People who work at home in small rooms want one piece of furniture that stores clothes and gives them a proper place to write for an hour or two a day. They need a campaign secretaire chest: a chest of drawers in the travelling style, whose upper part opens as a writing desk with compartments for letters and small things.

Owners lock it, move house with it, and expect to repair and refinish it with hand tools for decades. Its corners must take the knocks of a move. It stands in heated rooms at 35 to 65 % relative humidity. C6 envelopes (114 × 162 mm) must lie flat in the letter compartments. The wall behind has studs at 400 mm centres and a skirting 20 mm thick; the chest is tied to it with a restraint to ASTM F3096.

The maker is a furniture works with upholstery, veneering, turning, CNC routing, bending and spraying, and has foundries, glass cutters, sheet-metal shops, platers, machinists and ironmongers within reach.

| Target | Limit |
|---|---|
| Volume | 60 a year |
| Works cost | 3,500 euros at most |
| Closed | 1,300 wide, 1,100 high, 550 mm out from the wall at most |
| In use | 1,000 mm out from the wall at most |
| Mass, empty | 100 kg at most |
| Writing surface | 680 to 760 mm high, level within 1°, at least 750 × 400 mm clear |
| Knee room under it | at least 580 high, 350 mm deep |
| Clothes drawers | at least 160 litres in all |
| Loads | 200 N anywhere on the opened leaf, 150 N in each clothes drawer, 500 N on top |
| Pull to open desk or full drawer | 60 N at most |
| Fittings, front and sides | 1 mm proud at most |
| Stability, free-standing, clothes drawers shut | 200 N on the desk's front edge |
| Stability, tied to the wall | the same, with full drawers out and a 27 kg child climbing |

**Design reasoning**

**What the writer's arms and knees ask for**

1. The hardest load is 200 N on one front corner of the open leaf. It bends the leaf's support, tips the desk in the case and tips the case on the floor. The leaf may also be dropped. Knee room of 350 mm means that the writing surface must reach well in front of the drawers.

2. The desk is itself a drawer. It draws out 184 mm, then its front, the fall, drops level. The fall reaches 226 mm from its hinge, and together they reach 388 mm in front of the case. The alternative is a fixed desk. Its fall would hinge 22 mm behind the case's front, so it must be 372 mm long to give the knee room. With the same top and rail, that makes the chest 680 + 372 + 2 + 30 + 22 = 1,106 mm high even at the lowest writing height, which is over the limit. It also raises the hinge moment from 200 × 0.226 = 45 N·m to 74 N·m.

3. The stack fixes the writing height: feet and blocks 110, bottom 22, drawer openings 186, 157 and 137 with a 22 mm rail over each, then 22 mm up to the writing surface, making 700 mm. Inside, the three drawers hold 1,070 × 412 × (162 + 133 + 113) mm, or 180 litres.

4. It is one case. Two stacked cases would be easier to carry and would fit the limits, but need another full board, about 7 kg, and another set of joints. Instead the feet unscrew and the drawers lift out.

**A case that can shrink without jamming**

5. Owners will refinish it, so the ends, top, bottom and large fronts are solid mahogany, 22 mm thick. Veneered board would be steadier, but allows little sanding. At 30 mm, the case boards, fronts, fall and desk sides would gain about 2.9 m² × 8 mm × 550 kg/m³ = 13 kg and use up the mass limit.

6. Eleven lap dovetails join each end to the top, and eleven to the bottom. A 4 mm shoulder covers the round ends that the router leaves in the sockets. The ends shrink from front to back, so the oak runners are glued only to the front rails and stop 3 mm short of the back rails. About 332 mm × 0.15 % × 5 points of moisture = 2.5 mm is expected.

7. Under 500 N in the middle, the top alone would sag about 3.6 mm and pinch a fall that shuts 2 mm below it. A 40 × 30 mm rail glued beneath cuts this to about 1.2 mm, and the fall shuts 2 mm below the rail. The fall can also swell 226 × 0.15 % × 5 = 1.7 mm, so before release that gap must grow to 3 mm.

**Sliding a desk that wants to tip**

8. The desk runs on two oak slips, 20 mm wide, close to the case's ends. At a friction of 0.2 on wax, a 20 kg desk needs 20 × 9.81 × 0.2 = 39 N. Ball-bearing runners pull lighter, but take about 13 mm a side where the stays must lie, and cost more. The slips' grain runs along the travel and the floor's runs across it, so they are screwed only near the middle.

9. Drawn out, the desk keeps 265 mm in the case. The corner load lifts its back with 200 × 388 / 265 = 290 N. Oak kickers, 1 mm above the desk's sides, take this straight into the top. Rubber-tipped blocks under the floor stop the travel both ways.

**Holding the fall level**

10. Pull-out bearers under the fall would take height from the drawers and need setting each time. Folding stays would fold in over the writing surface, among the papers. Each stay here is a flat steel arc of 130 mm radius about the hinge line, which slides into a groove in the desk's side as the fall shuts. At level its hook meets a fixed pin.

11. The straight line between its pins passes 81 mm from the hinge. One stay therefore carries 200 × 226 / 81 = 560 N, or about 590 N with the fall's weight. The arc stands 130 − 81 = 49 mm off that line. In its 5 × 15 mm section, bending gives 590 × 49 / 187.5 = 154 MPa, and the pull adds 8. S355 steel yields at 355 MPa. A dropped fall is estimated at 1,100 N and 290 MPa in bending. A larger arc would lower the load, but run the keeper's screws into the catch on the side's other face.

12. Brass plates 4 mm thick hold the pins, with four steel screws each, loaded in shear. Two sprung catches hold the fall shut; their buttons are reached from above once the desk is out.

**Letters, clothes and hands**

13. Pigeonholes are 121 mm wide and 186 mm deep for C6 envelopes. There are five, with six deep and two shallow drawers. Their partitions are 6 mm mahogany; the small drawers are maple with plywood bottoms.

14. Long drawers have dovetailed oak sides and 6 mm plywood bottoms. A full one weighs about 150 + 80 N, so it needs 230 × 0.2 = 46 N.

15. Pulls lie flush. Each brass bail rests in a plate, with a 15 mm deep well for a fingertip. Brass straps 1.5 mm thick are let into the front corners.

**Making sixty a year within the cost**

- Boards are edge-glued, planed and CNC-routed, so inside corners are round or relieved. Plywood is sawn from sheets of stock thickness.
- Feet and knobs are turned; the feet have a wooden screw thread.
- Straps, keepers, stay feet, keyhole rims and stays are laser-cut flat; only the straps are bent. The stays are nickel-plated.
- Pull plates and bails are milled from bar. Castings would need patterns, and machining for the pins as well.
- One front rail serves three places, and one drawer bottom three drawers.
- Show wood is varnished; sliding oak gets hard wax oil.
- Bought: locks, key, hinges, catches, strikes, pins, screws, bumpers and wall straps.

**Order of assembly**

1. Join rails, runners and dust panels into frames.
2. Set kicker, frames, top rail, bottom, back and top into one end; close with the other.
3. Fit drawer stops, foot blocks, feet and corner straps.
4. Screw the slips under the desk's floor, build the gallery on it and close it with the sides.
5. Hang the fall; lay in the stays and screw their feet and keepers over them; fit the catches and paste in the leather.
6. Slide in the desk. Screw on its stops from below, through the upper drawer's opening, with a bit ratchet.
7. Glue up the drawers, fit their brass and put them in.
8. Screw the wall straps to the top's rear edge, 800 mm apart to meet the studs.

**Check against the brief**

- Closed size: met, 1,140 × 980 mm and 500 mm from the wall. In use: met, 888 mm.
- Mass: about 88 kg estimated; to be tested.
- Writing height: met, 700 mm. Level: to be tested. An error of 1 mm between a stay's pins tilts the fall 0.7°, the kicker gap adds 0.2°, and the corner load springs the stay by about 0.6 mm, or 0.4°. Together they pass 1°, so the keepers need an adjustment, which isn't in the model yet.
- Clear surface: met, 874 mm between the hinges and 425 mm from the fall's edge to the small drawers' knobs. Outside it, hinge knuckles stand 2.5 mm up, the catch strikes 12.5 mm, and the stays rise at both ends of the fall.
- Knee room: met, 654 mm under the hanging pulls and 388 mm deep.
- Clothes: met, 180 litres. Envelopes: met, 114 × 162 mm in 121 × 186 mm.
- Loads: stays and top hold by calculation; screws, joints and drawer bottoms to be tested.
- Opening pull: 39 and 46 N at the assumed friction; to be tested. From about 250 mm out, a full drawer tips and needs over 60 N, so its stop must come sooner.
- Fittings: flush as drawn; to be tested on the first chest.
- Corners: not shown. The rear ones have no straps and must get them, then all need a knock test.
- Locking: met, four locks on one key, each bolt 8 − 2 = 6 mm into the rail above, or 5 mm at the fall with its larger gap.
- Humidity: the runners have room; the fall needs its larger gap.
- Repair: large show boards are solid and worn fittings unscrew; a glue that can be reopened is still to be chosen.
- Stability, free: about 300 N estimated; to be tested. Tied: about 160 N in each strap estimated; to be tested.
- Restraint: met, bought to ASTM F3096; its screw in the top is to be tested.
- Volume: not shown. No piece needs its own die or mould, but the hours for 60 chests have to be worked out.
- Cost: not costed; to be worked out against 3,500 euros before release. Shared patterns, flat-cut metal, plywood panels and bought hardware serve it.

Weak spots: without its wall straps, the chest tips at about 50 N with full drawers out, so they must be fitted before use. A child may climb it before they are, so before release it needs an interlock that lets out only one long drawer at a time, or the desk alone, tested untied with a child's weight on whichever is out. The long drawers have no outward stop, and a full one weighs 230 N; before release, each needs a stop that a hand can release, early enough in its travel for the chest to stand under that child. The fall has no brake and must be lowered by hand; before release, it needs a damper or friction brake. All three add to the cost, and the model has none of them yet.

design.py (build123d, millimetres) builds the pieces and their assembly, and ends with product, the parts list, where each made piece names the folder of its shop programs. Its other words: bodies: what moves as one, the first standing still; joins: how the copies of a body hold; joints: a tree, each at 0 in the pose drawn; stops: copies that meet at the end of a range; followers: pushed along until they touch; order: each copy with the way it comes from, and how far; show: about six seconds of the product at work; carries: the load of its use; yearly: how many are made in a year; spec: the ratings, loads, sizes and flows of such a product. Part 1 of 2:

FILE: design.py
"""Campaign secretaire chest: a brass-bound mahogany case, three long drawers and a fall-front desk drawer."""
from math import sqrt

from build123d import *


# Fits and joints
FIT = 0.2                                                 # glue room in housings and recesses
PLAY, SMALL_PLAY = 1, 0.5                                 # a side: long drawers and desk, gallery drawers
CORNER, DOGBONE = 2, 2.2                                  # inside corners and their reliefs
EASE = 1.5                                                # rounded show edges
HOUSING, HOUSING_STOP, NOTCH = 6, 4, 10                   # housings stop short, behind notched tenons
PLY = 6                                                   # panels in grooves
TAIL_W, TAIL_L, TAIL_PITCH, TAIL_ANGLE = 24, 12, 36, 8    # lap dovetails
TAIL_SHOULDER, DOVETAIL_BIT = 4, 10                       # the shoulder covers the sockets' round ends
SMALL_SCREW, PULL_SCREW = (2.5, 12), (2.5, 16)            # countersunk brass wood screws
SHORT_SCREW, MEDIUM_SCREW = (3, 12), (3, 16)
KEEPER_SCREW, LARGE_SCREW = (4, 16), (4, 35)

# Case
WIDTH, DEPTH, HEIGHT, BOARD = 1140, 480, 980, 22
INSIDE = WIDTH - 2 * BOARD
FOOT_H, FOOT_D, FOOT_BELLY, FOOT_QUIRK, SOLE_D = 92, 86, 45, 53, 62
DOME_R, QUIRK, QUIRK_R, BUN_R, TOE_H, TOE_R = 20, 4, 6, 160, 12, 28
NECK_D, NECK_Z, COVE_R, COLLAR_D, COLLAR_H = 50, 76, 25, 62, 6
SPIGOT_D, SPIGOT_PITCH = 22, 4.233                        # wooden screw, 6 threads an inch, through the bottom
THREAD_PLAY = 0.8                                         # off the screw's pitch and root diameters, for damp swells it 0.2
RELIEF_D, RELIEF_L, BLOCK_BORE = 15.8, 4, 25              # relief and plain shank lie in the block
BLOCK, BLOCK_T, BLOCK_ROUND, BLOCK_SCREW_PITCH = 126, 18, 5, 66
SHANK_D = BLOCK_BORE - PLAY
BASE_Z = FOOT_H + BLOCK_T
OPENINGS = (186, 157, 137)                                # long drawers, from the floor up
LEVELS = [BASE_Z + BOARD * (i + 1) + sum(OPENINGS[:i]) for i in range(4)]   # faces that drawers and desk run on
CEILING = HEIGHT - BOARD
BACK_T, BACK_LIP = 12, 6                                  # the back braces the case and weighs against the open desk
BACK_Y = DEPTH - BACK_LIP - BACK_T
TOP_RAIL_H = 30
TOP_RAIL_W, FRONT_RAIL_W, BACK_RAIL_W, RUNNER_W, PANEL_GROOVE = 40, 80, 50, 45, 10
BETWEEN_RAILS = BACK_Y - FRONT_RAIL_W - BACK_RAIL_W
RUNNER_L = BETWEEN_RAILS - 3                              # 3 short of the back rail, so that the ends can shrink
RUNNER_X = INSIDE / 2 + HOUSING - RUNNER_W / 2
KICKER_L, KICKER_W, KICKER_SCREW_PITCH = 416, 18, 140
STOP_L, STOP_W, STOP_T, STOP_X = 60, 25, 6, 400

# Wall restraint, packed with the chest. With its drawers shut the chest stands 300 N on the fall by itself;
# full drawers drawn out, the writing load and a climbing child together put 160 N into each strap
WALL_STRAP_X, WALL_GAP, WALL_DROP = 400, 20, 100          # studs at 400 centres, behind a skirting
WEBBING_W, WEBBING_T, WALL_PLATE_W, WALL_PLATE_T = 20, 1.5, 25, 3
BUCKLE = (25, 20, 8)

# Long drawers
DRAWER_W = INSIDE - 2 * PLAY
DRAWER_HS = [opening - 2 * PLAY for opening in OPENINGS]
DRAWER_L, DRAWER_SIDE_T, DRAWER_BACK_T = 412, 12, 16
BOTTOM_Z, BOTTOM_GROOVE, BOTTOM_SCREW_PITCH = 10, 5, 300  # the bottom passes over the stops
SWELL = 1.5                                               # the oak sides are so much lower than the front
AIR_GAP = 6                                               # over a drawer's back

# Desk; its origin is the middle of the hinge line, in the writing surface
WRITING_Z, TRAVEL = 700, 184
WRITING_LOAD = 200                                        # newtons, anywhere on the fall
DESK_D = BACK_Y - BOARD - 13                              # 13 clear of the case's back
SIDE_T, SIDE_NOSE = 22, 32
SIDE_X = DRAWER_W / 2 - SIDE_T
RUN_DOWN, RAIL_UP = WRITING_Z - LEVELS[3], CEILING - TOP_RAIL_H - WRITING_Z
SIDE_UP, FALL_UP = RAIL_UP - PLAY, RAIL_UP - 2 * PLAY     # sides planed to fit under the kickers; the fall can swell
FLOOR_T, FLOOR_TONGUE, FLOOR_LIP, DESK_TOP_T = 20, 10, 15, 12
SLIP_L, SLIP_W, SLIP_T = 400, 20, 8                       # the desk runs on these; its sides hang 2 clear of the rail
SLIP_SCREW_PITCH, SLIP_SCREW_SINK = 140, 1.5              # fast in the middle only, so that the floor can shrink
FALL_LIP, FALL_GAP = RUN_DOWN - PLAY, 0.5                 # closed, the lip hides the floor's edge
FALL_H = FALL_LIP + FALL_UP
LINING_W, LINING_ON_FALL, LINING_ON_FLOOR, LINING_T = 868, 110, 140, 1
DESK_STOP_W, DESK_STOP_T, DESK_STOP_SCREW_PITCH = 30, 18, 70
BUMPER, BUMPER_TIP, BUMPER_Z = (10, 3), 8.4, 3            # self-adhesive rubber, above the rails' grooves
DESK_STOP_L = BETWEEN_RAILS - TRAVEL - 2 * BUMPER[1]

# Gallery
GALLERY_Y, GALLERY_D, THIN, THIN_HOUSING = 214, 186, 6, 3
GALLERY_MID, GALLERY_BACK = GALLERY_Y + GALLERY_D / 2, GALLERY_Y + GALLERY_D
HOUSING_L = GALLERY_D - 2 * HOUSING_STOP
HOLE_W, DEEP_H, SHALLOW_H, SHALLOW_Z, DIVIDER_T = 121, 63, 20, 56, 3
DIVIDER_D = 95                                            # glued over 75 of the shelves' cross grain
BED_T = 3                                                 # keeps the lowest drawers off the writing surface
GALLERY_H = BED_T + 3 * DEEP_H + 2 * THIN
HOLE_PITCH, DEEP_PITCH = HOLE_W + THIN, DEEP_H + THIN
BAY_W = 3 * HOLE_PITCH - THIN
DEEP_W, SHALLOW_W = SIDE_X - 2.5 * HOLE_PITCH - THIN / 2, (BAY_W - DIVIDER_T) / 2
DIVIDER_Y = (DIVIDER_D - GALLERY_D) / 2
SIDE_SHELF_ZS = [BED_T + i * DEEP_PITCH - THIN / 2 for i in (1, 2)]
BAY_SHELF_ZS = [SHALLOW_Z - THIN / 2, SHALLOW_Z + SHALLOW_H + THIN / 2]
HOLE_H = GALLERY_H - SHALLOW_Z - SHALLOW_H - THIN
ARCH_T, ARCH_STEP = 5, 3
VALANCE, APRON = (20, 6, 7, 24), (28, 8, 10, 33)          # height, band, ear, reach of the cove
SMALL_FRONT_T, SMALL_LAP, SMALL_PLY, SMALL_BOTTOM_Z = 10, 4, 3, 4
KNOB_D, KNOB_H, KNOB_NECK, KNOB_BASE, CROWN_R, BALL_R = 16, 15, 8, 11, 10, 5
KNOB_SPIGOT_D, KNOB_SPIGOT_L = 6, 7

# Brass and steel
PLATE_T, PLATE_R = 1.5, 2.5                               # straps, locks, catches, strikes; round corners to suit the router
STRAP_L, STRAP_FRONT_HOLES = 52, (11, 42)
STRAP_SIDE_HOLES = (22, 42)                               # clear of the front screws
PULL_W, PULL_H, PULL_T, PULL_SCALLOP, PULL_X, PULL_SCREW_INSET = 92, 48, 2.5, 8, 279, 6
PULL_DEPTH, PULL_WALL, PULL_FLOOR = 10, 2.5, 1.5
WELL_DEPTH, WELL_R = 15, 4.5                              # a fingertip hooks behind the bail's bar
BAIL_W, BAIL_DROP, BAIL_BAR, BAIL_ROUND, BAIL_GAP = 57, 27.5, 5, 2, 1
KNUCKLE_T, BAIL_T, BAIL_SWING = 6.5, 4.5, (0, 93)         # degrees, from flush on its ledges to its shoulder
PIVOT_Y, PIVOT_DEPTH, BRIDGE_Y, HEEL = 14, 4, 8, 4.2      # the bail swings up to a shoulder, HEEL over its pins
POCKET_LOW, POCKET_HIGH = PIVOT_Y - BAIL_DROP - BAIL_GAP, PIVOT_Y + HEEL
BAIL_PIN, STAY_PIN, PIN_GRIP = (2, 12), (6, 16), 0.02     # ISO 2338 pins, pressed into reamed holes
LOCK_W, LOCK_H, LOCK_LIP, KEY_DROP = 70, 60, 13, 27       # half-mortise drawer lock, 27 from lip to pin
LOCK_BODY, LOCK_SCREW_PITCH = (44, 50), 58
BOLT_W, BOLT_L, BOLT_T, BOLT_DEPTH, THROW = 34, 22, 5, 5.5, 8
KEY_D, KEY_L, KEY_PIN_D, BOW_R = 6, 42, 3, 8              # the key lies in a shallow drawer
RIM_W, RIM_H, RIM_T, KEYHOLE_D, KEYHOLE_SLOT = 14, 24, 3, 8, 6
HINGE_L, LEAF_W, LEAF_T, BARREL_D, HINGE_X = 40, 20, 2, 5, 457   # solid-drawn brass butt hinge 40 x 40 x 2
HINGE_PIN_D, HINGE_SCREW_X, HINGE_SCREW_PITCH = 2.5, 12, 14
CATCH_Z, CATCH_L, CATCH_W, CATCH_BODY, CATCH_DEPTH = 177, 48, 28, 30, 12    # secretaire button catch
BUTTON_D, BUTTON_Y, PRESS = 8, 20, 2.5
CATCH_SCREW_X, CATCH_SCREW_PITCH = 40, 14
STRIKE, STRIKE_SCREW_PITCH, HOOK_X = (14, 30), 20, 4.5

# Quadrant stays. Each pulls from pin to pin, so the four screws of its foot and of its keeper are loaded in shear.
# The writing load on one corner pulls 590 N. The fall is lowered by hand; let drop, it springs between the stays
# and pulls 1100 N on each: 290 MPa in the arc, and 350 N on a screw that yields near 750
STAY_R, STAY_T = 130, 5                                   # an arc about the hinge line
STAY_W, STAY_END_Y, EYE_DEPTH = 15, 19, 8                 # the eye lies in the fall's end
STAY_HOOK_Y, STAY_HOOK_Z, CROOK_R = 14, 113, 7            # the crook seats itself on the keeper's pin
STAY_SLOT = STAY_T + 1.5                                  # loose on its pin, the stay finds its own way in the groove
CHEEK_T, CHEEK_SINK = 4, 0.5                              # foot and keeper, let in to clear the case's end
STAY_FOOT_L, STAY_SCREW_DEPTH, STAY_SCREW_PITCHES = 110, 10, (40, 94)
KEEPER_L, KEEPER_W, KEEPER_NOSE = 40, 80, 6               # the nose stands in front of the pin
KEEPER_SCREW_XS, KEEPER_SCREW_PITCH = (6, 26), 66
GROOVE_DEPTH = CHEEK_SINK + CHEEK_T + STAY_SLOT
STAY_X = DRAWER_W / 2 - GROOVE_DEPTH + STAY_SLOT / 2
EYE = Vector(0, -sqrt(STAY_R**2 - EYE_DEPTH**2), -EYE_DEPTH)
CROOK = Vector(0, STAY_HOOK_Y - CROOK_R, sqrt((STAY_R - STAY_W / 2 - CROOK_R)**2 - (STAY_HOOK_Y - CROOK_R)**2))
STOP_PIN = CROOK + (CROOK - EYE).normalized() * (CROOK_R - STAY_PIN[0] / 2)

# The way a face looks; plates and screws have their face at z = 0 and their body below
DOWN, FRONT = Rot(0, 180, 0), Rot(90, 0, 0)
RIGHT, REAR, LEFT = (Rot(0, 0, angle) * FRONT for angle in (90, 180, 270))
UPRIGHT, ABOUT = Rot(0, -90, 0), Rot(0, 0, 180)


def pair(place):
    """A place and its twin on the other side of the middle."""
    plane = Plane(place)
    return [place, Plane(*[(-v.X, v.Y, v.Z) for v in (plane.origin, plane.x_dir, plane.z_dir)]).location]


def each(places, offsets):
    return [place * offset for place in places for offset in offsets]


def two_holes(pitch, x=0):
    return [Pos(x, pitch / 2), Pos(x, -pitch / 2)]


def pull_places(height):
    return [Pos(x, 0, height / 2) * FRONT for x in (PULL_X, -PULL_X)]


def lock_place(height):
    return Pos(0, BOARD, height) * REAR


def rim_place(height):
    return Pos(0, 0, height - KEY_DROP - (RIM_H - RIM_W) / 2) * FRONT


# Screw holes, in the piece that they hold
STRAP_HOLES = [Pos(-x, 0) for x in STRAP_FRONT_HOLES] + [Pos(0, 0, -z) * Rot(0, 90, 0) for z in STRAP_SIDE_HOLES]
PULL_HOLES = [*pair(Pos(PULL_W / 2 - PULL_SCREW_INSET, 0)), Pos(0, PULL_H / 2 - PULL_SCREW_INSET)]
LOCK_HOLES = pair(Pos(LOCK_SCREW_PITCH / 2, -LOCK_H / 2))
HINGE_HOLES = [Pos(HINGE_SCREW_X, i * HINGE_SCREW_PITCH) for i in (-1, 0, 1)]
STAY_FOOT_HOLES = [hole for pitch in STAY_SCREW_PITCHES for hole in two_holes(pitch, EYE_DEPTH - STAY_SCREW_DEPTH)]
KEEPER_HOLES = [hole for x in KEEPER_SCREW_XS for hole in two_holes(KEEPER_SCREW_PITCH, x)]
CATCH_HOLES = two_holes(CATCH_SCREW_PITCH, CATCH_SCREW_X)
STRIKE_HOLES = two_holes(STRIKE_SCREW_PITCH)
BLOCK_HOLES = each(GridLocations(BLOCK_SCREW_PITCH, BLOCK_SCREW_PITCH, 2, 2), [DOWN])
KICKER_HOLES = each(two_holes(KICKER_SCREW_PITCH, -KICKER_W / 2), [LEFT])
STOP_HOLES = [Pos(0, 0, STOP_T / 2)]
DESK_STOP_HOLES = each(two_holes(DESK_STOP_SCREW_PITCH), [Pos(0, 0, -DESK_STOP_T / 2) * DOWN])
SLIP_HOLES = each(two_holes(SLIP_SCREW_PITCH), [Pos(0, 0, SLIP_SCREW_SINK) * DOWN])
WALL_HOLE = Pos(0, -WALL_DROP, WALL_GAP - 2 * WALL_PLATE_T) * DOWN
BOTTOM_HOLES = [Pos(i * BOTTOM_SCREW_PITCH, DRAWER_BACK_T / 2, -PLY) * DOWN for i in (-1, 0, 1)]

# Places on the bottom board, on the desk and on the upright fall
BLOCKS = [p for y in (BLOCK / 2, DEPTH - BLOCK / 2)
          for p in pair(Pos((WIDTH - BLOCK) / 2, y, -BOARD - BLOCK_T))]
STOPS = pair(Pos(STOP_X, BOARD + STOP_W / 2, STOP_T / 2))
STRAPS = pair(Pos(WIDTH / 2, 0, -BOARD / 2) * FRONT)
WALL_STRAPS = [Pos(x, DEPTH + WALL_PLATE_T, -BOARD / 2) * REAR for x in (WALL_STRAP_X, -WALL_STRAP_X)]
KICKER = Pos(-KICKER_W / 2, (TOP_RAIL_W + BACK_Y) / 2, CEILING - TOP_RAIL_H / 2)
DESK_STOPS = pair(Pos(STOP_X, FRONT_RAIL_W - BOARD + (BETWEEN_RAILS + TRAVEL) / 2, -FLOOR_T - DESK_STOP_T / 2))
BUMPERS = [Pos(stop.position) * Pos(0, way * DESK_STOP_L / 2, BUMPER_Z) * turn
           for stop in DESK_STOPS for way, turn in ((-1, REAR), (1, FRONT))]
SLIPS = pair(Pos(SIDE_X - SLIP_W / 2, DESK_D - SLIP_L / 2, -RUN_DOWN))
DESK_LEAVES = pair(Pos(HINGE_X, 0) * Rot(0, 0, 90))
CATCH = Pos(0, 0, CATCH_Z) * DOWN * RIGHT
KEEPER = Pos(SIDE_T - CHEEK_SINK, STOP_PIN.Y, STOP_PIN.Z) * RIGHT
FALL_LEAVES = pair(Pos(HINGE_X, BOARD, FALL_LIP) * REAR * Rot(0, 0, 90))
STAY_FEET = pair(Pos(DRAWER_W / 2 - CHEEK_SINK, BOARD - EYE_DEPTH, FALL_LIP - EYE.Y) * RIGHT)
STRIKES = pair(Pos(SIDE_X + HOOK_X, BOARD, FALL_LIP + CATCH_Z) * DOWN * REAR)


# Features that several pieces share

def recess(places, length, width, depth, radius=CORNER):
    """A routed recess, groove or rebate, with room for what goes into it."""
    with BuildSketch(*places) as outline:
        RectangleRounded(length + FIT, width + FIT, radius)
    extrude(outline.sketch, -depth, mode=Mode.SUBTRACT)


def pilot_holes(places, screw):
    with Locations(places):
        Hole(0.7 * screw[0] / 2, screw[1] + 0.5)


def screw_holes(places, screw, sink=0):
    with Locations(each(places, [Pos(0, 0, sink)])):
        CounterSinkHole((screw[0] + 0.5) / 2, screw[0] + sink, counter_sink_angle=90)


def pin_sockets(places):
    """A stay's pins slip on into the wood, and so are borne at both ends."""
    with Locations(places):
        Hole((STAY_PIN[0] + FIT / 2) / 2, STAY_PIN[1] + SMALL_PLAY)


def relieve_corners(face):
    """A small round relief in each inside corner, so that a square mate seats."""
    for corner in face.vertices():
        point = Vector(corner)
        ways = [(edge.center() - point).normalized() for edge in face.edges() if corner in edge.vertices()]
        way = (ways[0] + ways[1]).normalized()
        if not face.is_inside(point + way * FIT):
            with Locations(point + way * (DOGBONE - FIT / 2)):
                Circle(DOGBONE, mode=Mode.SUBTRACT)


def tail_row(start, end):
    """The middles of as many dovetails as fit between two marks."""
    count = int((end - start) // TAIL_PITCH)
    return [(start + end - (count - 1) * TAIL_PITCH) / 2 + i * TAIL_PITCH for i in range(count)]


def drawer_tails(height):
    return tail_row(BOTTOM_Z + PLY, height - AIR_GAP)


CASE_TAILS = tail_row(STRAP_L, BACK_Y)


def sockets(face, length, row, mate):
    """Lap dovetail sockets at both ends of a board, for tails on a board as thick as mate."""
    with BuildSketch(face * Pos(0, 0, -TAIL_L)) as floors:
        with Locations([(x, y) for x in (length / 2, -length / 2) for y in row]):
            RectangleRounded(2 * (mate - TAIL_SHOULDER) + DOVETAIL_BIT, TAIL_W + FIT, DOVETAIL_BIT / 2)
    extrude(floors.sketch, TAIL_L, taper=TAIL_ANGLE, mode=Mode.SUBTRACT)


def housed_board(span, width=GALLERY_D, thickness=THIN, tenon=THIN_HOUSING):
    """A board with a shouldered tenon at each end."""
    with BuildPart() as board:
        with BuildSketch():
            Rectangle(span + 2 * tenon, width)
            with GridLocations(span + 2 * NOTCH, width, 2, 2):
                RectangleRounded(2 * NOTCH, 2 * NOTCH, CORNER, mode=Mode.SUBTRACT)
        extrude(amount=thickness / 2, both=True)
    return board.part


def strap_section():
    with BuildSketch() as section:
        Rectangle(STRAP_L, STRAP_L, align=Align.MAX)
        with Locations((-PLATE_T, -PLATE_T)):
            RectangleRounded(2 * STRAP_L, 2 * STRAP_L, PLATE_T, align=Align.MAX, mode=Mode.SUBTRACT)
    return section.sketch


def strap_beds(places):
    """Steps in a board's edge, in which the straps lie flush."""
    with BuildSketch(*each(places, [FRONT])) as beds:
        add(strap_section())
        with Locations((PLATE_T - FIT - STRAP_L, 0), (0, PLATE_T - FIT - STRAP_L)):
            Circle(DOGBONE)
    extrude(beds.sketch, BOARD / 2, both=True, mode=Mode.SUBTRACT)


def bolt_mortise(front_edge):
    recess([front_edge * Pos(0, BOARD - BOLT_DEPTH) * DOWN], BOLT_W + 6 * PLAY, BOLT_T + 2 * PLAY, THROW)


# Case

def make_right_end():
    height, middle = CEILING - LEVELS[0], (CEILING + LEVELS[0]) / 2
    rails = [level - BOARD / 2 for level in LEVELS[1:]]
    with BuildPart() as end:
        with BuildSketch(Plane.YZ) as outline:
            with Locations((DEPTH / 2, middle)):
                Rectangle(DEPTH, height)
            for z, turn in ((LEVELS[0] - TAIL_L / 2, 0), (CEILING + TAIL_L / 2, 180)):
                with Locations([(y, z) for y in CASE_TAILS]):
                    Trapezoid(TAIL_W, TAIL_L, 90 - TAIL_ANGLE, rotation=turn)
            with Locations([(0, z) for z in rails]):
                Rectangle(2 * PLATE_T, BOARD, mode=Mode.SUBTRACT)
            relieve_corners(outline.face())
        extrude(amount=BOARD)
        with Locations((0, 0, LEVELS[0] - TAIL_L), (0, 0, CEILING)):
            Box(TAIL_SHOULDER, DEPTH, TAIL_L, align=Align.MIN, mode=Mode.SUBTRACT)
        recess([Pos(0, HOUSING_STOP + BACK_Y / 2, z) * LEFT for z in rails], BACK_Y, BOARD, HOUSING)
        recess([Pos(0, TOP_RAIL_W / 2, CEILING) * LEFT], TOP_RAIL_W - 2 * HOUSING_STOP, 2 * TOP_RAIL_H, HOUSING)
        recess([Pos(0, BACK_Y + BACK_T / 2, middle) * LEFT], BACK_T, HEIGHT, HOUSING)
        straps = [Pos(BOARD, 0, z) for z in rails]
        recess(each(straps, [RIGHT]), 2 * STRAP_L, BOARD, PLATE_T)
        recess(each(straps, [RIGHT]), 8 * PLATE_T, BOARD, 2 * PLATE_T)   # room for the strap's bend
        pilot_holes(each(each(straps, [FRONT]), STRAP_HOLES), SMALL_SCREW)
        pilot_holes(each([KICKER], KICKER_HOLES), LARGE_SCREW)
    return end.part


def make_left_end():
    return mirror(make_right_end(), Plane.YZ)


def case_board():
    """The top or the bottom, with its inner face up."""
    with BuildPart() as board:
        Box(WIDTH, DEPTH, BOARD, align=(Align.CENTER, Align.MIN, Align.MAX))
        fillet(board.edges().group_by(Axis.Z)[0], EASE)
        sockets(Pos(), WIDTH, CASE_TAILS, BOARD)
        recess([Pos(0, BACK_Y + BACK_T / 2)], INSIDE + 3 * HOUSING, BACK_T, HOUSING)
        strap_beds(STRAPS)
        pilot_holes(each(STRAPS, STRAP_HOLES), SMALL_SCREW)
    return board.part


def make_top():
    with BuildPart() as top:
        add(case_board())
        pilot_holes(WALL_STRAPS, LARGE_SCREW)
    return top.part


def make_bottom():
    with BuildPart() as bottom:
        add(case_board())
        with Locations(BLOCKS):
            Hole(SPIGOT_D / 2)
        pilot_holes(each(BLOCKS, BLOCK_HOLES), LARGE_SCREW)
        pilot_holes(each(STOPS, STOP_HOLES), MEDIUM_SCREW)
    return bottom.part


def make_top_rail():
    with BuildPart() as rail:
        add(housed_board(INSIDE, TOP_RAIL_W, TOP_RAIL_H, HOUSING))
        bolt_mortise(Pos(0, -TOP_RAIL_W / 2, -TOP_RAIL_H / 2))
    return rail.part

def make_front_rail():
    """All three are alike; under the desk, the holes for drawer stops stay empty."""
    with BuildPart() as rail:
        with Locations((0, FRONT_RAIL_W / 2, -BOARD / 2)):
            add(housed_board(INSIDE, FRONT_RAIL_W, BOARD, HOUSING))
        recess([Pos(0, FRONT_RAIL_W, -BOARD / 2) * REAR], WIDTH, PLY, PANEL_GROOVE)
        bolt_mortise(Pos(0, 0, -BOARD))
        strap_beds(STRAPS)
        pilot_holes(each(STRAPS, STRAP_HOLES), SMALL_SCREW)
        pilot_holes(each(STOPS, STOP_HOLES), MEDIUM_SCREW)
    return rail.part


def make_back_rail():
    with BuildPart() as rail:
        Box(INSIDE + 2 * HOUSING, BACK_RAIL_W, BOARD)
        recess([Pos(0, -BACK_RAIL_W / 2) * FRONT], WIDTH, PLY, PANEL_GROOVE)
    return rail.part


def make_runner():
    with BuildPart() as runner:
        Box(RUNNER_W, RUNNER_L, BOARD)
        Box(RUNNER_W, RUNNER_L + 2 * PANEL_GROOVE - PLAY, PLY)   # stub tenons
        recess([Pos(-RUNNER_W / 2, 0) * LEFT], DEPTH, PLY, PANEL_GROOVE)
    return runner.part


def panel(length, width, thickness=PLY):
    """Plywood, a little short of the floors of its grooves."""
    with BuildPart() as sheet:
        Box(length - PLAY, width - PLAY, thickness)
    return sheet.part


def make_dust_panel():
    return panel(2 * (RUNNER_X + PANEL_GROOVE) - RUNNER_W, RUNNER_L + 2 * PANEL_GROOVE)


def make_back():
    return panel(INSIDE + 2 * HOUSING, CEILING - LEVELS[0] + 2 * HOUSING, BACK_T)


def make_kicker():
    with BuildPart() as kicker:
        Box(KICKER_W, KICKER_L, TOP_RAIL_H)
        screw_holes(KICKER_HOLES, LARGE_SCREW)
    return kicker.part


def make_drawer_stop():
    with BuildPart() as stop:
        Box(STOP_L, STOP_W, STOP_T)
        screw_holes(STOP_HOLES, MEDIUM_SCREW)
    return stop.part


def make_foot_block():
    with BuildPart() as block:
        with BuildSketch():
            RectangleRounded(BLOCK, BLOCK, BLOCK_ROUND + 1)
        extrude(amount=BLOCK_T)
        fillet(block.edges().group_by(Axis.Z)[0], BLOCK_ROUND)
        Hole(BLOCK_BORE / 2)
        screw_holes(BLOCK_HOLES, LARGE_SCREW)
    return block.part


def foot_profile():
    """From the collar down: cove, dome, quirk, and a bun that narrows to the sole."""
    belly, quirk = FOOT_D / 2, FOOT_D / 2 - QUIRK
    with BuildLine() as profile:
        Line((COLLAR_D / 2, FOOT_H), (COLLAR_D / 2, FOOT_H - COLLAR_H))
        RadiusArc((COLLAR_D / 2, FOOT_H - COLLAR_H), (NECK_D / 2, NECK_Z), -COVE_R)
        RadiusArc((NECK_D / 2, NECK_Z), (quirk, FOOT_QUIRK), DOME_R)
        RadiusArc((quirk, FOOT_QUIRK), (belly, FOOT_BELLY), QUIRK_R)
        RadiusArc((belly, FOOT_BELLY), (quirk, TOE_H), BUN_R)
        RadiusArc((quirk, TOE_H), (SOLE_D / 2, 0), TOE_R)
    return profile.line


def make_foot():
    with BuildPart() as foot:
        with BuildSketch(Plane.XZ):
            with BuildLine():
                add(foot_profile())
                Polyline((SOLE_D / 2, 0), (0, 0), (0, FOOT_H), (COLLAR_D / 2, FOOT_H))
            make_face()
            Rectangle(SHANK_D / 2, BASE_Z - RELIEF_L, align=Align.MIN)
            Rectangle(RELIEF_D / 2, BASE_Z, align=Align.MIN)
            with Locations((0, BASE_Z)):
                Rectangle(SPIGOT_D / 2, BOARD, align=Align.MIN)
        revolve()
        chamfer(foot.edges().sort_by(Axis.Z)[-1], EASE)
    return foot.part


# Long drawers

def pull_outline():
    with BuildSketch() as outline:
        Rectangle(PULL_W, PULL_H)
        with GridLocations(PULL_W, PULL_H, 2, 2):
            Circle(PULL_SCALLOP, mode=Mode.SUBTRACT)
        fillet(outline.vertices(), CORNER - FIT / 2)
    return outline.sketch


def pull_pocket(margin=0):
    """The bail's pocket with a slot for each arm; with a margin, the box behind it."""
    with BuildSketch() as outline:
        with Locations((0, (POCKET_LOW + POCKET_HIGH) / 2)):
            Rectangle(BAIL_W + 2 * (BAIL_GAP + margin), POCKET_HIGH - POCKET_LOW + 2 * margin)
        with Locations((0, BRIDGE_Y + margin + PULL_H / 2)):
            Rectangle(BAIL_W - 2 * (BAIL_BAR + margin) - BAIL_GAP, PULL_H, mode=Mode.SUBTRACT)
        fillet(outline.vertices(), CORNER + margin)
    return outline.sketch


def finger_well(margin=0):
    """The deep part of the pocket, between the ledges on which the bail's arms rest."""
    with BuildSketch() as outline:
        with Locations((0, (POCKET_LOW + BRIDGE_Y) / 2)):
            RectangleRounded(BAIL_W - 2 * (BAIL_BAR - margin), BRIDGE_Y - POCKET_LOW + 2 * margin, WELL_R + margin)
    return outline.sketch


def fitted_front(height):
    """A front with recesses for two pulls, a keyhole rim and a lock."""
    pulls, lock = pull_places(height), [lock_place(height)]
    with BuildPart() as front:
        Box(DRAWER_W, BOARD, height, align=(Align.CENTER, Align.MIN, Align.MIN))
        fillet(front.edges().group_by(Axis.Y)[0], EASE)
        with BuildSketch(*pulls):
            offset(pull_outline(), FIT / 2)
        extrude(amount=-PULL_T, mode=Mode.SUBTRACT)
        for box, depth in ((pull_pocket, PULL_DEPTH), (finger_well, WELL_DEPTH + PULL_FLOOR)):
            with BuildSketch(*pulls):
                add(box(PULL_WALL + SMALL_PLAY))
            extrude(amount=-depth - SMALL_PLAY, mode=Mode.SUBTRACT)
        for margin, depth in ((FIT, RIM_T), (KEYHOLE_D - RIM_W, BOARD)):
            with BuildSketch(rim_place(height)):
                SlotOverall(RIM_H + margin, RIM_W + margin, rotation=90)
            extrude(amount=-depth, mode=Mode.SUBTRACT)
        recess(lock, LOCK_W, 2 * LOCK_H, PLATE_T)
        recess(lock, LOCK_W, 2 * (PLATE_T + PLATE_R), LOCK_LIP)
        recess(lock, LOCK_BODY[0] + PLAY, 2 * LOCK_BODY[1] + PLAY, LOCK_LIP)
        pilot_holes(each(pulls, PULL_HOLES), PULL_SCREW)
        pilot_holes(each(lock, LOCK_HOLES), SMALL_SCREW)
    return front.part


def drawer_front(height):
    with BuildPart() as front:
        add(fitted_front(height))
        sockets(Pos(0, BOARD) * REAR, DRAWER_W, drawer_tails(height), DRAWER_SIDE_T)
        recess([Pos(0, BOARD, BOTTOM_Z + PLY / 2) * REAR], DRAWER_W - 2 * HOUSING_STOP, PLY, BOTTOM_GROOVE)
    return front.part


def drawer_side(height):
    with BuildPart() as side:
        with BuildSketch(Plane.YZ) as outline:
            Rectangle(DRAWER_L, height - SWELL, align=(Align.CENTER, Align.MIN))
            for way in (1, -1):
                with Locations([(way * (DRAWER_L + TAIL_L) / 2, z) for z in drawer_tails(height)]):
                    Trapezoid(TAIL_W, TAIL_L, 90 - TAIL_ANGLE, rotation=way * 90)
            relieve_corners(outline.face())
        extrude(amount=DRAWER_SIDE_T)
        with Locations((0, DRAWER_L / 2), (0, -DRAWER_L / 2 - TAIL_L)):
            Box(TAIL_SHOULDER, TAIL_L, height, align=Align.MIN, mode=Mode.SUBTRACT)
        recess([Pos(0, 0, BOTTOM_Z + PLY / 2) * LEFT], DEPTH, PLY, BOTTOM_GROOVE)
    return side.part


def drawer_back(height):
    """Stands on the drawer's bottom."""
    low = BOTTOM_Z + PLY
    with BuildPart() as back:
        Box(DRAWER_W, DRAWER_BACK_T, height - AIR_GAP - low, align=(Align.CENTER, Align.MIN, Align.MIN))
        sockets(Pos(0, 0, -low) * FRONT, DRAWER_W, drawer_tails(height), DRAWER_SIDE_T)
        pilot_holes(BOTTOM_HOLES, MEDIUM_SCREW)
    return back.part


def make_lower_drawer_front():
    return drawer_front(DRAWER_HS[0])


def make_middle_drawer_front():
    return drawer_front(DRAWER_HS[1])


def make_upper_drawer_front():
    return drawer_front(DRAWER_HS[2])


def make_lower_drawer_side():
    return drawer_side(DRAWER_HS[0])


def make_middle_drawer_side():
    return drawer_side(DRAWER_HS[1])


def make_upper_drawer_side():
    return drawer_side(DRAWER_HS[2])


def make_lower_drawer_back():
    return drawer_back(DRAWER_HS[0])


def make_middle_drawer_back():
    return drawer_back(DRAWER_HS[1])


def make_upper_drawer_back():
    return drawer_back(DRAWER_HS[2])


def make_drawer_bottom():
    length = BOTTOM_GROOVE + DRAWER_L + DRAWER_BACK_T
    with BuildPart() as bottom:
        with Locations((0, DRAWER_BACK_T - length / 2, -PLY / 2)):
            add(panel(DRAWER_W - 2 * (DRAWER_SIDE_T - BOTTOM_GROOVE), length))
        screw_holes(BOTTOM_HOLES, MEDIUM_SCREW)
    return bottom.part


# Desk

def hinge_recesses(leaves):
    recess(leaves, 2 * LEAF_W, HINGE_L, LEAF_T)
    recess(leaves, 2 * BARREL_D, HINGE_L, BARREL_D / 2 + SMALL_PLAY)
    pilot_holes(each(leaves, HINGE_HOLES), SHORT_SCREW)


def make_fall():
    """Stands upright, like a drawer front."""
    with BuildPart() as fall:
        add(fitted_front(FALL_H))
        with Locations((0, BOARD)):
            Box(DRAWER_W, 2 * (FLOOR_LIP + FALL_GAP), 2 * (FALL_LIP + FALL_GAP), mode=Mode.SUBTRACT)
        recess([Pos(0, BOARD, FALL_LIP) * REAR], LINING_W, 2 * LINING_ON_FALL, LINING_T)
        hinge_recesses(FALL_LEAVES)
        with BuildSketch(*each(STAY_FEET, [Rot(0, 90, 0)])):   # in each end a bed for the stay's foot, and room for its eye
            Rectangle(2 * CHEEK_T, STAY_FOOT_L + FIT)
            with Locations(two_holes(STAY_FOOT_L - DOGBONE, CHEEK_T - DOGBONE / 2)):
                Circle(DOGBONE)
            RectangleRounded(2 * (CHEEK_T + STAY_SLOT), STAY_W + 2 * CORNER, CORNER)
        extrude(amount=EYE_DEPTH, both=True, mode=Mode.SUBTRACT)
        recess(STRIKES, *STRIKE, PLATE_T)
        pin_sockets(STAY_FEET)
        pilot_holes(each(STAY_FEET, STAY_FOOT_HOLES), LARGE_SCREW)
        pilot_holes(each(STRIKES, STRIKE_HOLES), SMALL_SCREW)
    return fall.part


def make_right_desk_side():
    shoulder, mouth = SIDE_UP - SIDE_NOSE, STOP_PIN.Y - KEEPER_NOSE - FIT / 2
    with BuildPart() as side:
        with BuildSketch(Plane.YZ):
            with BuildLine():
                Polyline((SIDE_NOSE, SIDE_UP), (DESK_D, SIDE_UP), (DESK_D, -FLOOR_T), (0, -FLOOR_T), (0, shoulder))
                RadiusArc((0, shoulder), (SIDE_NOSE, SIDE_UP), 2 * SIDE_NOSE)
            make_face()
            with Locations((0, -FLOOR_T - FLOOR_LIP)):   # the fall's lip turns in under here
                RectangleRounded(2 * (FALL_LIP + 3), 2 * FLOOR_T, CORNER, mode=Mode.SUBTRACT)
        extrude(amount=SIDE_T)
        with BuildSketch(Plane.YZ.offset(SIDE_T)) as groove:   # for the stay; behind its mouth it widens for the hook
            Circle(STAY_R + STAY_W / 2 + PLAY)
            Circle(STAY_HOOK_Z, mode=Mode.SUBTRACT)
            Rectangle(2 * mouth, 2 * (STAY_R - PLAY) - STAY_W, mode=Mode.SUBTRACT)
            fillet(groove.vertices().sort_by_distance((mouth, STAY_HOOK_Z))[0], CORNER)
        extrude(amount=-GROOVE_DEPTH, mode=Mode.SUBTRACT)
        recess([KEEPER * Pos(KEEPER_L / 2 - KEEPER_NOSE, 0, CHEEK_SINK)], KEEPER_L, KEEPER_W, CHEEK_SINK + CHEEK_T)
        recess([CATCH], 2 * CATCH_L, CATCH_W, PLATE_T)
        recess([CATCH], 2 * (CATCH_BODY + PLATE_R), CATCH_W, CATCH_DEPTH)
        recess([Pos(0, DESK_D / 2, -FLOOR_TONGUE / 2) * LEFT], DESK_D - 2 * HOUSING_STOP, FLOOR_TONGUE, HOUSING)
        recess([Pos(0, (GALLERY_Y + DESK_D) / 2, GALLERY_H + DESK_TOP_T / 2) * LEFT],
               DESK_D - GALLERY_Y - 2 * HOUSING_STOP, DESK_TOP_T, HOUSING)
        recess([Pos(0, GALLERY_BACK + PLY / 2, GALLERY_H / 2) * LEFT], PLY, GALLERY_H + 2 * HOUSING, HOUSING)
        recess([Pos(0, GALLERY_MID, z) * LEFT for z in SIDE_SHELF_ZS], HOUSING_L, THIN, THIN_HOUSING)
        pin_sockets([KEEPER])
        pilot_holes(each([KEEPER], KEEPER_HOLES), KEEPER_SCREW)
        pilot_holes(each([CATCH], CATCH_HOLES), SMALL_SCREW)
    return side.part


def make_left_desk_side():
    return mirror(make_right_desk_side(), Plane.YZ)


def gallery_housings(pitches):
    """Housings for partitions, so many pitches from the middle, and the groove for the desk's back."""
    recess([p for n in pitches for p in pair(Pos(n * HOLE_PITCH, GALLERY_MID))], THIN, HOUSING_L, THIN_HOUSING)
    recess([Pos(0, GALLERY_BACK + PLY / 2)], WIDTH, PLY, THIN_HOUSING)


def make_desk_floor():
    with BuildPart() as floor:
        with Locations((0, DESK_D / 2, -FLOOR_T / 2)):
            add(housed_board(2 * SIDE_X, DESK_D, FLOOR_T, HOUSING))
        with Locations(pair(Pos(SIDE_X + HOUSING, DESK_D / 2, -FLOOR_T))):   # rebates under the tongues
            Box(2 * HOUSING, DESK_D, 2 * (FLOOR_T - FLOOR_TONGUE), mode=Mode.SUBTRACT)
        recess([Pos(0, 0, -FLOOR_T) * DOWN], WIDTH, 2 * (FALL_LIP + PLAY), FLOOR_T - FLOOR_LIP)
        recess(each(SLIPS, [DOWN]), SLIP_W, DEPTH, SLIP_T)
        recess([Pos()], LINING_W, 2 * LINING_ON_FLOOR, LINING_T)
        hinge_recesses(DESK_LEAVES)
        gallery_housings((1.5, 2.5))
        pilot_holes(each(DESK_STOPS, DESK_STOP_HOLES), LARGE_SCREW)
        pilot_holes(each(SLIPS, SLIP_HOLES), MEDIUM_SCREW)
    return floor.part


def make_desk_top():
    """Lies with its inner face up."""
    with BuildPart() as top:
        with Locations((0, (GALLERY_Y + DESK_D) / 2, -DESK_TOP_T / 2)):
            add(housed_board(2 * SIDE_X, DESK_D - GALLERY_Y, DESK_TOP_T, HOUSING))
        gallery_housings((0.5, 1.5, 2.5))
    return top.part


def make_desk_back():
    return panel(2 * (SIDE_X + HOUSING), GALLERY_H + 2 * THIN_HOUSING)


def make_desk_slip():
    """A waxed strip with its grain along the run, in a rebate under the floor."""
    with BuildPart() as slip:
        Box(SLIP_W, SLIP_L, SLIP_T, align=(Align.CENTER, Align.CENTER, Align.MIN))
        fillet(slip.edges().group_by(Axis.Z)[0], EASE)
        screw_holes(SLIP_HOLES, MEDIUM_SCREW, SLIP_SCREW_SINK)
    return slip.part


def make_desk_stop():
    """Its bumpers meet the front rail when the desk is out, and the back rail when it is home."""
    with BuildPart() as stop:
        Box(DESK_STOP_W, DESK_STOP_L, DESK_STOP_T)
        screw_holes(DESK_STOP_HOLES, LARGE_SCREW)
    return stop.part


def lining(depth):
    with BuildPart() as hide:
        with BuildSketch() as outline:
            Rectangle(LINING_W, depth, align=(Align.CENTER, Align.MIN))
            fillet(outline.vertices().group_by(Axis.Y)[-1], PLATE_R)
        extrude(amount=-LINING_T)
    return hide.part


def make_floor_lining():
    return lining(LINING_ON_FLOOR)


def make_fall_lining():
    return lining(LINING_ON_FALL)


# Gallery

def partition(shelves):
    with BuildPart() as board:
        add(housed_board(GALLERY_H))
        recess([Pos(z - GALLERY_H / 2, 0, THIN / 2) for z in shelves], THIN, HOUSING_L, THIN_HOUSING)
    return board.part


def make_outer_partition():
    return partition(SIDE_SHELF_ZS)


def make_inner_partition():
    return partition(BAY_SHELF_ZS)


def make_short_partition():
    return housed_board(HOLE_H)

def make_drawer_divider():
    return housed_board(SHALLOW_H, DIVIDER_D, DIVIDER_T)


def make_side_shelf():
    return housed_board(DEEP_W)


def make_drawer_bed():
    with BuildPart() as bed:
        Box(DEEP_W - FIT, GALLERY_D, BED_T)
    return bed.part


def make_upper_shelf():
    with BuildPart() as shelf:
        add(housed_board(BAY_W))
        recess(pair(Pos(HOLE_PITCH / 2, 0, THIN / 2)), THIN, HOUSING_L, THIN_HOUSING)
        recess([Pos(0, DIVIDER_Y, -THIN / 2) * DOWN], DIVIDER_T, DIVIDER_D - 2 * HOUSING_STOP, THIN_HOUSING, DIVIDER_T / 2)
    return shelf.part


def make_lower_shelf():
    with BuildPart() as shelf:
        add(housed_board(BAY_W))
        recess([Pos(0, DIVIDER_Y, THIN / 2)], DIVIDER_T, DIVIDER_D, THIN_HOUSING, DIVIDER_T / 2)
        with Locations((0, -GALLERY_D / 2)):   # set back behind the apron
            Box(WIDTH, 2 * ARCH_T, THIN, mode=Mode.SUBTRACT)
    return shelf.part


def arch(width, height, band, ear, reach):
    """A band that drops at each end through a step and a cove to an ear."""
    half = width / 2
    step, tip = (half - reach, -band - ARCH_STEP), (half - ear, -height)
    with BuildPart() as board:
        with BuildSketch() as outline:
            with BuildLine():
                Polyline(tip, (half, -height), (half, 0), (0, 0), (0, -band), (half - reach, -band), step)
                RadiusArc(step, tip, reach - ear)
            make_face()
            fillet(outline.vertices().sort_by_distance((half - reach, -band))[0], CORNER)
            mirror(about=Plane.YZ)
        extrude(amount=-ARCH_T)
    return board.part


def make_valance():
    """Over every pigeonhole but the tall one on the left."""
    return arch(HOLE_W, *VALANCE)


def make_apron():
    return arch(BAY_W, *APRON)


def make_apron_post():
    """Stands under each ear of the apron."""
    with BuildPart() as post:
        Box(THIN, ARCH_T, SHALLOW_Z - APRON[0], align=(Align.CENTER, Align.CENTER, Align.MIN))
    return post.part


def small_end(width, height, knob):
    """The front or the back of a gallery drawer, rebated for the sides."""
    width, height = width - 2 * SMALL_PLAY, height - 2 * SMALL_PLAY
    with BuildPart() as end:
        Box(width, SMALL_FRONT_T, height, align=(Align.CENTER, Align.MIN, Align.MIN))
        with Locations((-width / 2, SMALL_LAP), (width / 2 - THIN, SMALL_LAP)):
            Box(THIN, SMALL_FRONT_T, height, align=Align.MIN, mode=Mode.SUBTRACT)
        recess([Pos(0, SMALL_FRONT_T, SMALL_BOTTOM_Z + SMALL_PLY / 2) * REAR], width, SMALL_PLY, THIN_HOUSING, SMALL_PLY / 2)
        if knob:
            with Locations(Pos(0, 0, height / 2) * FRONT):
                Hole(KNOB_SPIGOT_D / 2)
    return end.part


def small_side(height):
    with BuildPart() as side:
        Box(THIN, GALLERY_D - 2 * SMALL_LAP, height - 2 * SMALL_PLAY, align=(Align.MAX, Align.CENTER, Align.MIN))
        recess([Pos(-THIN, 0, SMALL_BOTTOM_Z + SMALL_PLY / 2) * LEFT], GALLERY_D, SMALL_PLY, THIN_HOUSING, SMALL_PLY / 2)
    return side.part


def small_bottom(width):
    return panel(width - 2 * (SMALL_PLAY + THIN - THIN_HOUSING), GALLERY_D - 2 * (SMALL_FRONT_T - THIN_HOUSING), SMALL_PLY)


def make_deep_drawer_front():
    return small_end(DEEP_W, DEEP_H, knob=True)


def make_deep_drawer_back():
    return small_end(DEEP_W, DEEP_H, knob=False)


def make_deep_drawer_side():
    return small_side(DEEP_H)


def make_deep_drawer_bottom():
    return small_bottom(DEEP_W)


def make_shallow_drawer_front():
    return small_end(SHALLOW_W, SHALLOW_H, knob=True)


def make_shallow_drawer_back():
    return small_end(SHALLOW_W, SHALLOW_H, knob=False)


def make_shallow_drawer_side():
    return small_side(SHALLOW_H)


def make_shallow_drawer_bottom():
    return small_bottom(SHALLOW_W)


def knob_profile():
    """From the crown down: a flattened ball, a neck and a flared base."""
    with BuildLine() as profile:
        RadiusArc((0, KNOB_H), (KNOB_D / 2 - 2, KNOB_H - 2), CROWN_R)
        RadiusArc((KNOB_D / 2 - 2, KNOB_H - 2), (KNOB_D / 2 - 1, KNOB_H - 9), BALL_R)
        Polyline((KNOB_D / 2 - 1, KNOB_H - 9), (KNOB_NECK / 2, 3), (KNOB_BASE / 2, 1), (KNOB_BASE / 2, 0))
    return profile.line


def make_knob():
    with BuildPart() as knob:
        with BuildSketch(Plane.XZ):
            with BuildLine():
                add(knob_profile())
                Polyline((KNOB_BASE / 2, 0), (0, 0), (0, KNOB_H))
            make_face()
            Rectangle((KNOB_SPIGOT_D - FIT / 2) / 2, KNOB_SPIGOT_L, align=(Align.MIN, Align.MAX))
        revolve()
    return knob.part


# Brass and steel

def make_strap():
    with BuildPart() as strap:
        with BuildSketch(Plane.XZ) as section:
            add(strap_section())
            fillet(section.vertices().sort_by_distance((0, 0))[0], 2 * PLATE_T)
        extrude(amount=BOARD / 2, both=True)
        fillet(strap.edges().filter_by(lambda edge: abs(edge.length - PLATE_T) < 0.01), PLATE_R)
        screw_holes(STRAP_HOLES, SMALL_SCREW)
    return strap.part


def make_pull_plate():
    slot, length = BAIL_BAR + 1.5 * BAIL_GAP, HEEL + BAIL_BAR + CORNER
    with BuildPart() as plate:
        extrude(pull_outline(), -PULL_T)
        extrude(pull_pocket(PULL_WALL), -PULL_DEPTH)
        extrude(finger_well(PULL_WALL), -WELL_DEPTH - PULL_FLOOR)
        extrude(pull_pocket(), -BAIL_T, mode=Mode.SUBTRACT)
        extrude(finger_well(), -WELL_DEPTH, mode=Mode.SUBTRACT)
        with BuildSketch(*pair(Pos(BAIL_W / 2 + BAIL_GAP - slot / 2, POCKET_HIGH - length / 2))):   # room for the knuckles
            RectangleRounded(slot, length, CORNER)
        extrude(amount=PULL_FLOOR - PULL_DEPTH, mode=Mode.SUBTRACT)
        with Locations(Pos(0, PIVOT_Y, -PIVOT_DEPTH) * RIGHT):
            Hole((BAIL_PIN[0] - PIN_GRIP) / 2)
        screw_holes(PULL_HOLES, PULL_SCREW)
    return plate.part


def make_bail():
    """Hangs from its pins, which lie along x."""
    with BuildPart() as bail:
        with BuildSketch(Pos(0, BAIL_BAR / 2, PIVOT_DEPTH)) as outline:
            Rectangle(BAIL_W, BAIL_DROP + BAIL_BAR / 2, align=(Align.CENTER, Align.MAX))
            fillet(outline.vertices().group_by(Axis.Y)[0], PLATE_R)
            RectangleRounded(BAIL_W - 2 * BAIL_BAR, 2 * BAIL_DROP - BAIL_BAR, CORNER, mode=Mode.SUBTRACT)
        extrude(amount=-KNUCKLE_T)
        fillet(bail.edges().group_by(Axis.Z)[-1], BAIL_ROUND)
        with Locations((0, -BAIL_BAR, PIVOT_DEPTH - BAIL_T)):   # room for a fingertip
            Box(BAIL_W, BAIL_DROP, BAIL_T, align=(Align.CENTER, Align.MAX, Align.MAX), mode=Mode.SUBTRACT)
        with Locations(RIGHT):
            Hole((BAIL_PIN[0] + FIT) / 2)
    return bail.part


def make_keyhole_rim():
    with BuildPart() as rim:
        with BuildSketch():
            SlotOverall(RIM_H, RIM_W, rotation=90)
            SlotOverall(RIM_H - RIM_W + KEYHOLE_D - PLAY, KEYHOLE_SLOT, rotation=90, mode=Mode.SUBTRACT)
            with Locations((0, (RIM_H - RIM_W) / 2)):
                Circle(KEYHOLE_D / 2, mode=Mode.SUBTRACT)
        extrude(amount=-RIM_T)
    return rim.part


def make_stay():
    """A flat arc with an eye for the foot's pin, and a hook that meets the keeper's pin when the fall is level."""
    with BuildPart() as stay:
        with BuildSketch(Plane.YZ) as outline:
            with BuildLine(mode=Mode.PRIVATE):
                middle = ThreePointArc((EYE.Y, EYE.Z), (0, STAY_R), (STAY_R, 0))
            SlotArc(middle.edge(), STAY_W)
            with Locations((STAY_HOOK_Y, STAY_HOOK_Z)):
                Rectangle(STAY_W, STAY_W, align=Align.MIN)
            split(bisect_by=Plane.YZ.offset(STAY_END_Y), keep=Keep.BOTTOM)
            fillet(outline.vertices().sort_by_distance((STAY_HOOK_Y, STAY_R - STAY_W / 2))[0], CROOK_R)
            fillet(outline.vertices().group_by(Axis.X)[-1], CORNER)
            with Locations((EYE.Y, EYE.Z)):
                Circle((STAY_PIN[0] + FIT) / 2, mode=Mode.SUBTRACT)
        extrude(amount=STAY_T / 2, both=True)
    return stay.part


def make_stay_foot():
    """Lies in the fall's end, over the stay's eye, and carries the pin for it."""
    with BuildPart() as foot:
        Box(2 * EYE_DEPTH, STAY_FOOT_L, CHEEK_T, align=(Align.CENTER, Align.CENTER, Align.MAX))
        Hole((STAY_PIN[0] - PIN_GRIP) / 2)
        screw_holes(STAY_FOOT_HOLES, LARGE_SCREW)
    return foot.part


def make_keeper():
    """Bridges the stay's groove and carries the stop pin."""
    with BuildPart() as keeper:
        with BuildSketch(Pos(KEEPER_L / 2 - KEEPER_NOSE, 0)):
            RectangleRounded(KEEPER_L, KEEPER_W, PLATE_R)
        extrude(amount=-CHEEK_T)
        Hole((STAY_PIN[0] - PIN_GRIP) / 2)
        screw_holes(KEEPER_HOLES, KEEPER_SCREW)
    return keeper.part


# Bought parts

def make_screw(d, length):
    with BuildPart() as screw:
        with BuildSketch(Plane.XZ):
            Polygon((0, 0), (0, -length), (0.1, -length), (d / 2, 1.2 * d - length), (d / 2, -d / 2), (d, 0), align=None)
        revolve()
        Box(2 * d, d / 5, d / 2, mode=Mode.SUBTRACT)
    return screw.part


def make_pin(d, length):
    with BuildPart() as pin:
        Cylinder(d / 2, length, align=(Align.CENTER, Align.CENTER, Align.MIN))
        chamfer(pin.edges().filter_by(GeomType.CIRCLE), d / 10)
    return pin.part


def make_bumper():
    with BuildPart() as bumper:
        Cone(BUMPER_TIP / 2, BUMPER[0] / 2, BUMPER[1], align=(Align.CENTER, Align.CENTER, Align.MAX))
    return bumper.part


def make_wall_strap():
    """Webbing between two steel plates; its buckle is drawn tight once the chest stands at the wall."""
    edge, wall = BOARD / 2 - PLAY, WALL_HOLE.position
    with BuildPart() as strap:
        with BuildSketch(Pos(), WALL_HOLE):
            RectangleRounded(WALL_PLATE_W, BOARD, PLATE_R)
        extrude(amount=-WALL_PLATE_T)
        with BuildSketch(Plane.YZ):
            Polygon((-edge, -WEBBING_T), (-edge, 0), (wall.Y + edge, wall.Z + WEBBING_T), (wall.Y + edge, wall.Z), align=None)
        extrude(amount=WEBBING_W / 2, both=True)
        with Locations(wall / 2):
            Box(*BUCKLE)
        screw_holes([Pos(), WALL_HOLE], LARGE_SCREW)
    return strap.part


def make_hinge_leaf(fixed):
    """The fixed leaf has the outer knuckles and the pin, the other the middle knuckle."""
    with BuildPart() as leaf:
        with BuildSketch() as outline:
            Rectangle(LEAF_W, HINGE_L, align=(Align.MIN, Align.CENTER))
            fillet(outline.vertices().group_by(Axis.X)[-1], PLATE_R)
        extrude(amount=-LEAF_T)
        Cylinder(BARREL_D / 2, HINGE_L, rotation=(90, 0, 0))
        with Locations([(0, 0)] if fixed else [(0, HINGE_L / 2), (0, -HINGE_L / 2)]):
            Box(BARREL_D + FIT, HINGE_L / 2 + FIT / 2, BARREL_D + FIT, mode=Mode.SUBTRACT)
        with Locations(FRONT):
            if fixed:
                Cylinder(HINGE_PIN_D / 2, HINGE_L)
            else:
                Hole((HINGE_PIN_D + FIT / 2) / 2)
        screw_holes(HINGE_HOLES, SHORT_SCREW)
    return leaf.part


def make_lock():
    hanging = (Align.CENTER, Align.MAX, Align.MAX)
    with BuildPart() as lock:
        Box(LOCK_W, LOCK_H, PLATE_T, align=hanging)
        Box(*LOCK_BODY, LOCK_LIP - PLAY, align=hanging)
        fillet(lock.edges().filter_by(Axis.Z).sort_by(Axis.Y)[:4], PLATE_R)
        Box(LOCK_W, PLATE_T, LOCK_LIP, align=hanging)
        with Locations((0, 0, -BOLT_DEPTH)):
            Box(BOLT_W + FIT, 2 * BOLT_L, BOLT_T + FIT, mode=Mode.SUBTRACT)
        with BuildSketch(Pos(0, -KEY_DROP, -PLATE_T)):   # keyhole and key pin
            Circle(KEYHOLE_D / 2 - SMALL_PLAY)
            Rectangle(KEY_PIN_D, RIM_H / 2, align=(Align.CENTER, Align.MAX))
            Circle(KEY_PIN_D / 2, mode=Mode.SUBTRACT)
        extrude(amount=-LOCK_LIP, mode=Mode.SUBTRACT)
        screw_holes(LOCK_HOLES, SMALL_SCREW)
    return lock.part


def make_lock_bolt():
    with BuildPart() as bolt:
        with Locations((0, -BOLT_L / 2, -BOLT_DEPTH)):
            Box(BOLT_W, BOLT_L, BOLT_T)
    return bolt.part


def make_key():
    """A pipe key that passes all four locks."""
    with BuildPart() as key:
        Torus(BOW_R, KEY_D / 2)
        with BuildSketch(Plane.YZ.offset(BOW_R)):
            Circle(KEY_D / 2 - FIT)
            Circle((KEY_PIN_D + FIT) / 2, mode=Mode.SUBTRACT)
        extrude(amount=KEY_L)
        with Locations((KEY_L + BOW_R, 2)):
            Box(6, 9, 2.5, align=(Align.MAX, Align.MIN, Align.CENTER))
    return key.part


def make_catch():
    from_edge = (Align.MIN, Align.CENTER, Align.MAX)
    with BuildPart() as catch:
        Box(CATCH_L, CATCH_W, PLATE_T, align=from_edge)
        fillet(catch.edges().filter_by(Axis.Z).group_by(Axis.X)[-1], PLATE_R)
        Box(CATCH_BODY, CATCH_W, CATCH_DEPTH, align=from_edge)
        with Locations((0, 0, -PLATE_T)):   # mouth
            Box(PLATE_T, 9, 6.5, align=from_edge, mode=Mode.SUBTRACT)
        with Locations((PLATE_T, 0, -PLATE_T)):   # room for the sprung tongue
            Box(CATCH_BODY - 2 * PLATE_T, 10 + FIT, 7 + PRESS, align=from_edge, mode=Mode.SUBTRACT)
        with Locations((BUTTON_Y, 0)):
            Hole((BUTTON_D + FIT) / 2, PLATE_T)
        screw_holes(CATCH_HOLES, SMALL_SCREW)
    return catch.part
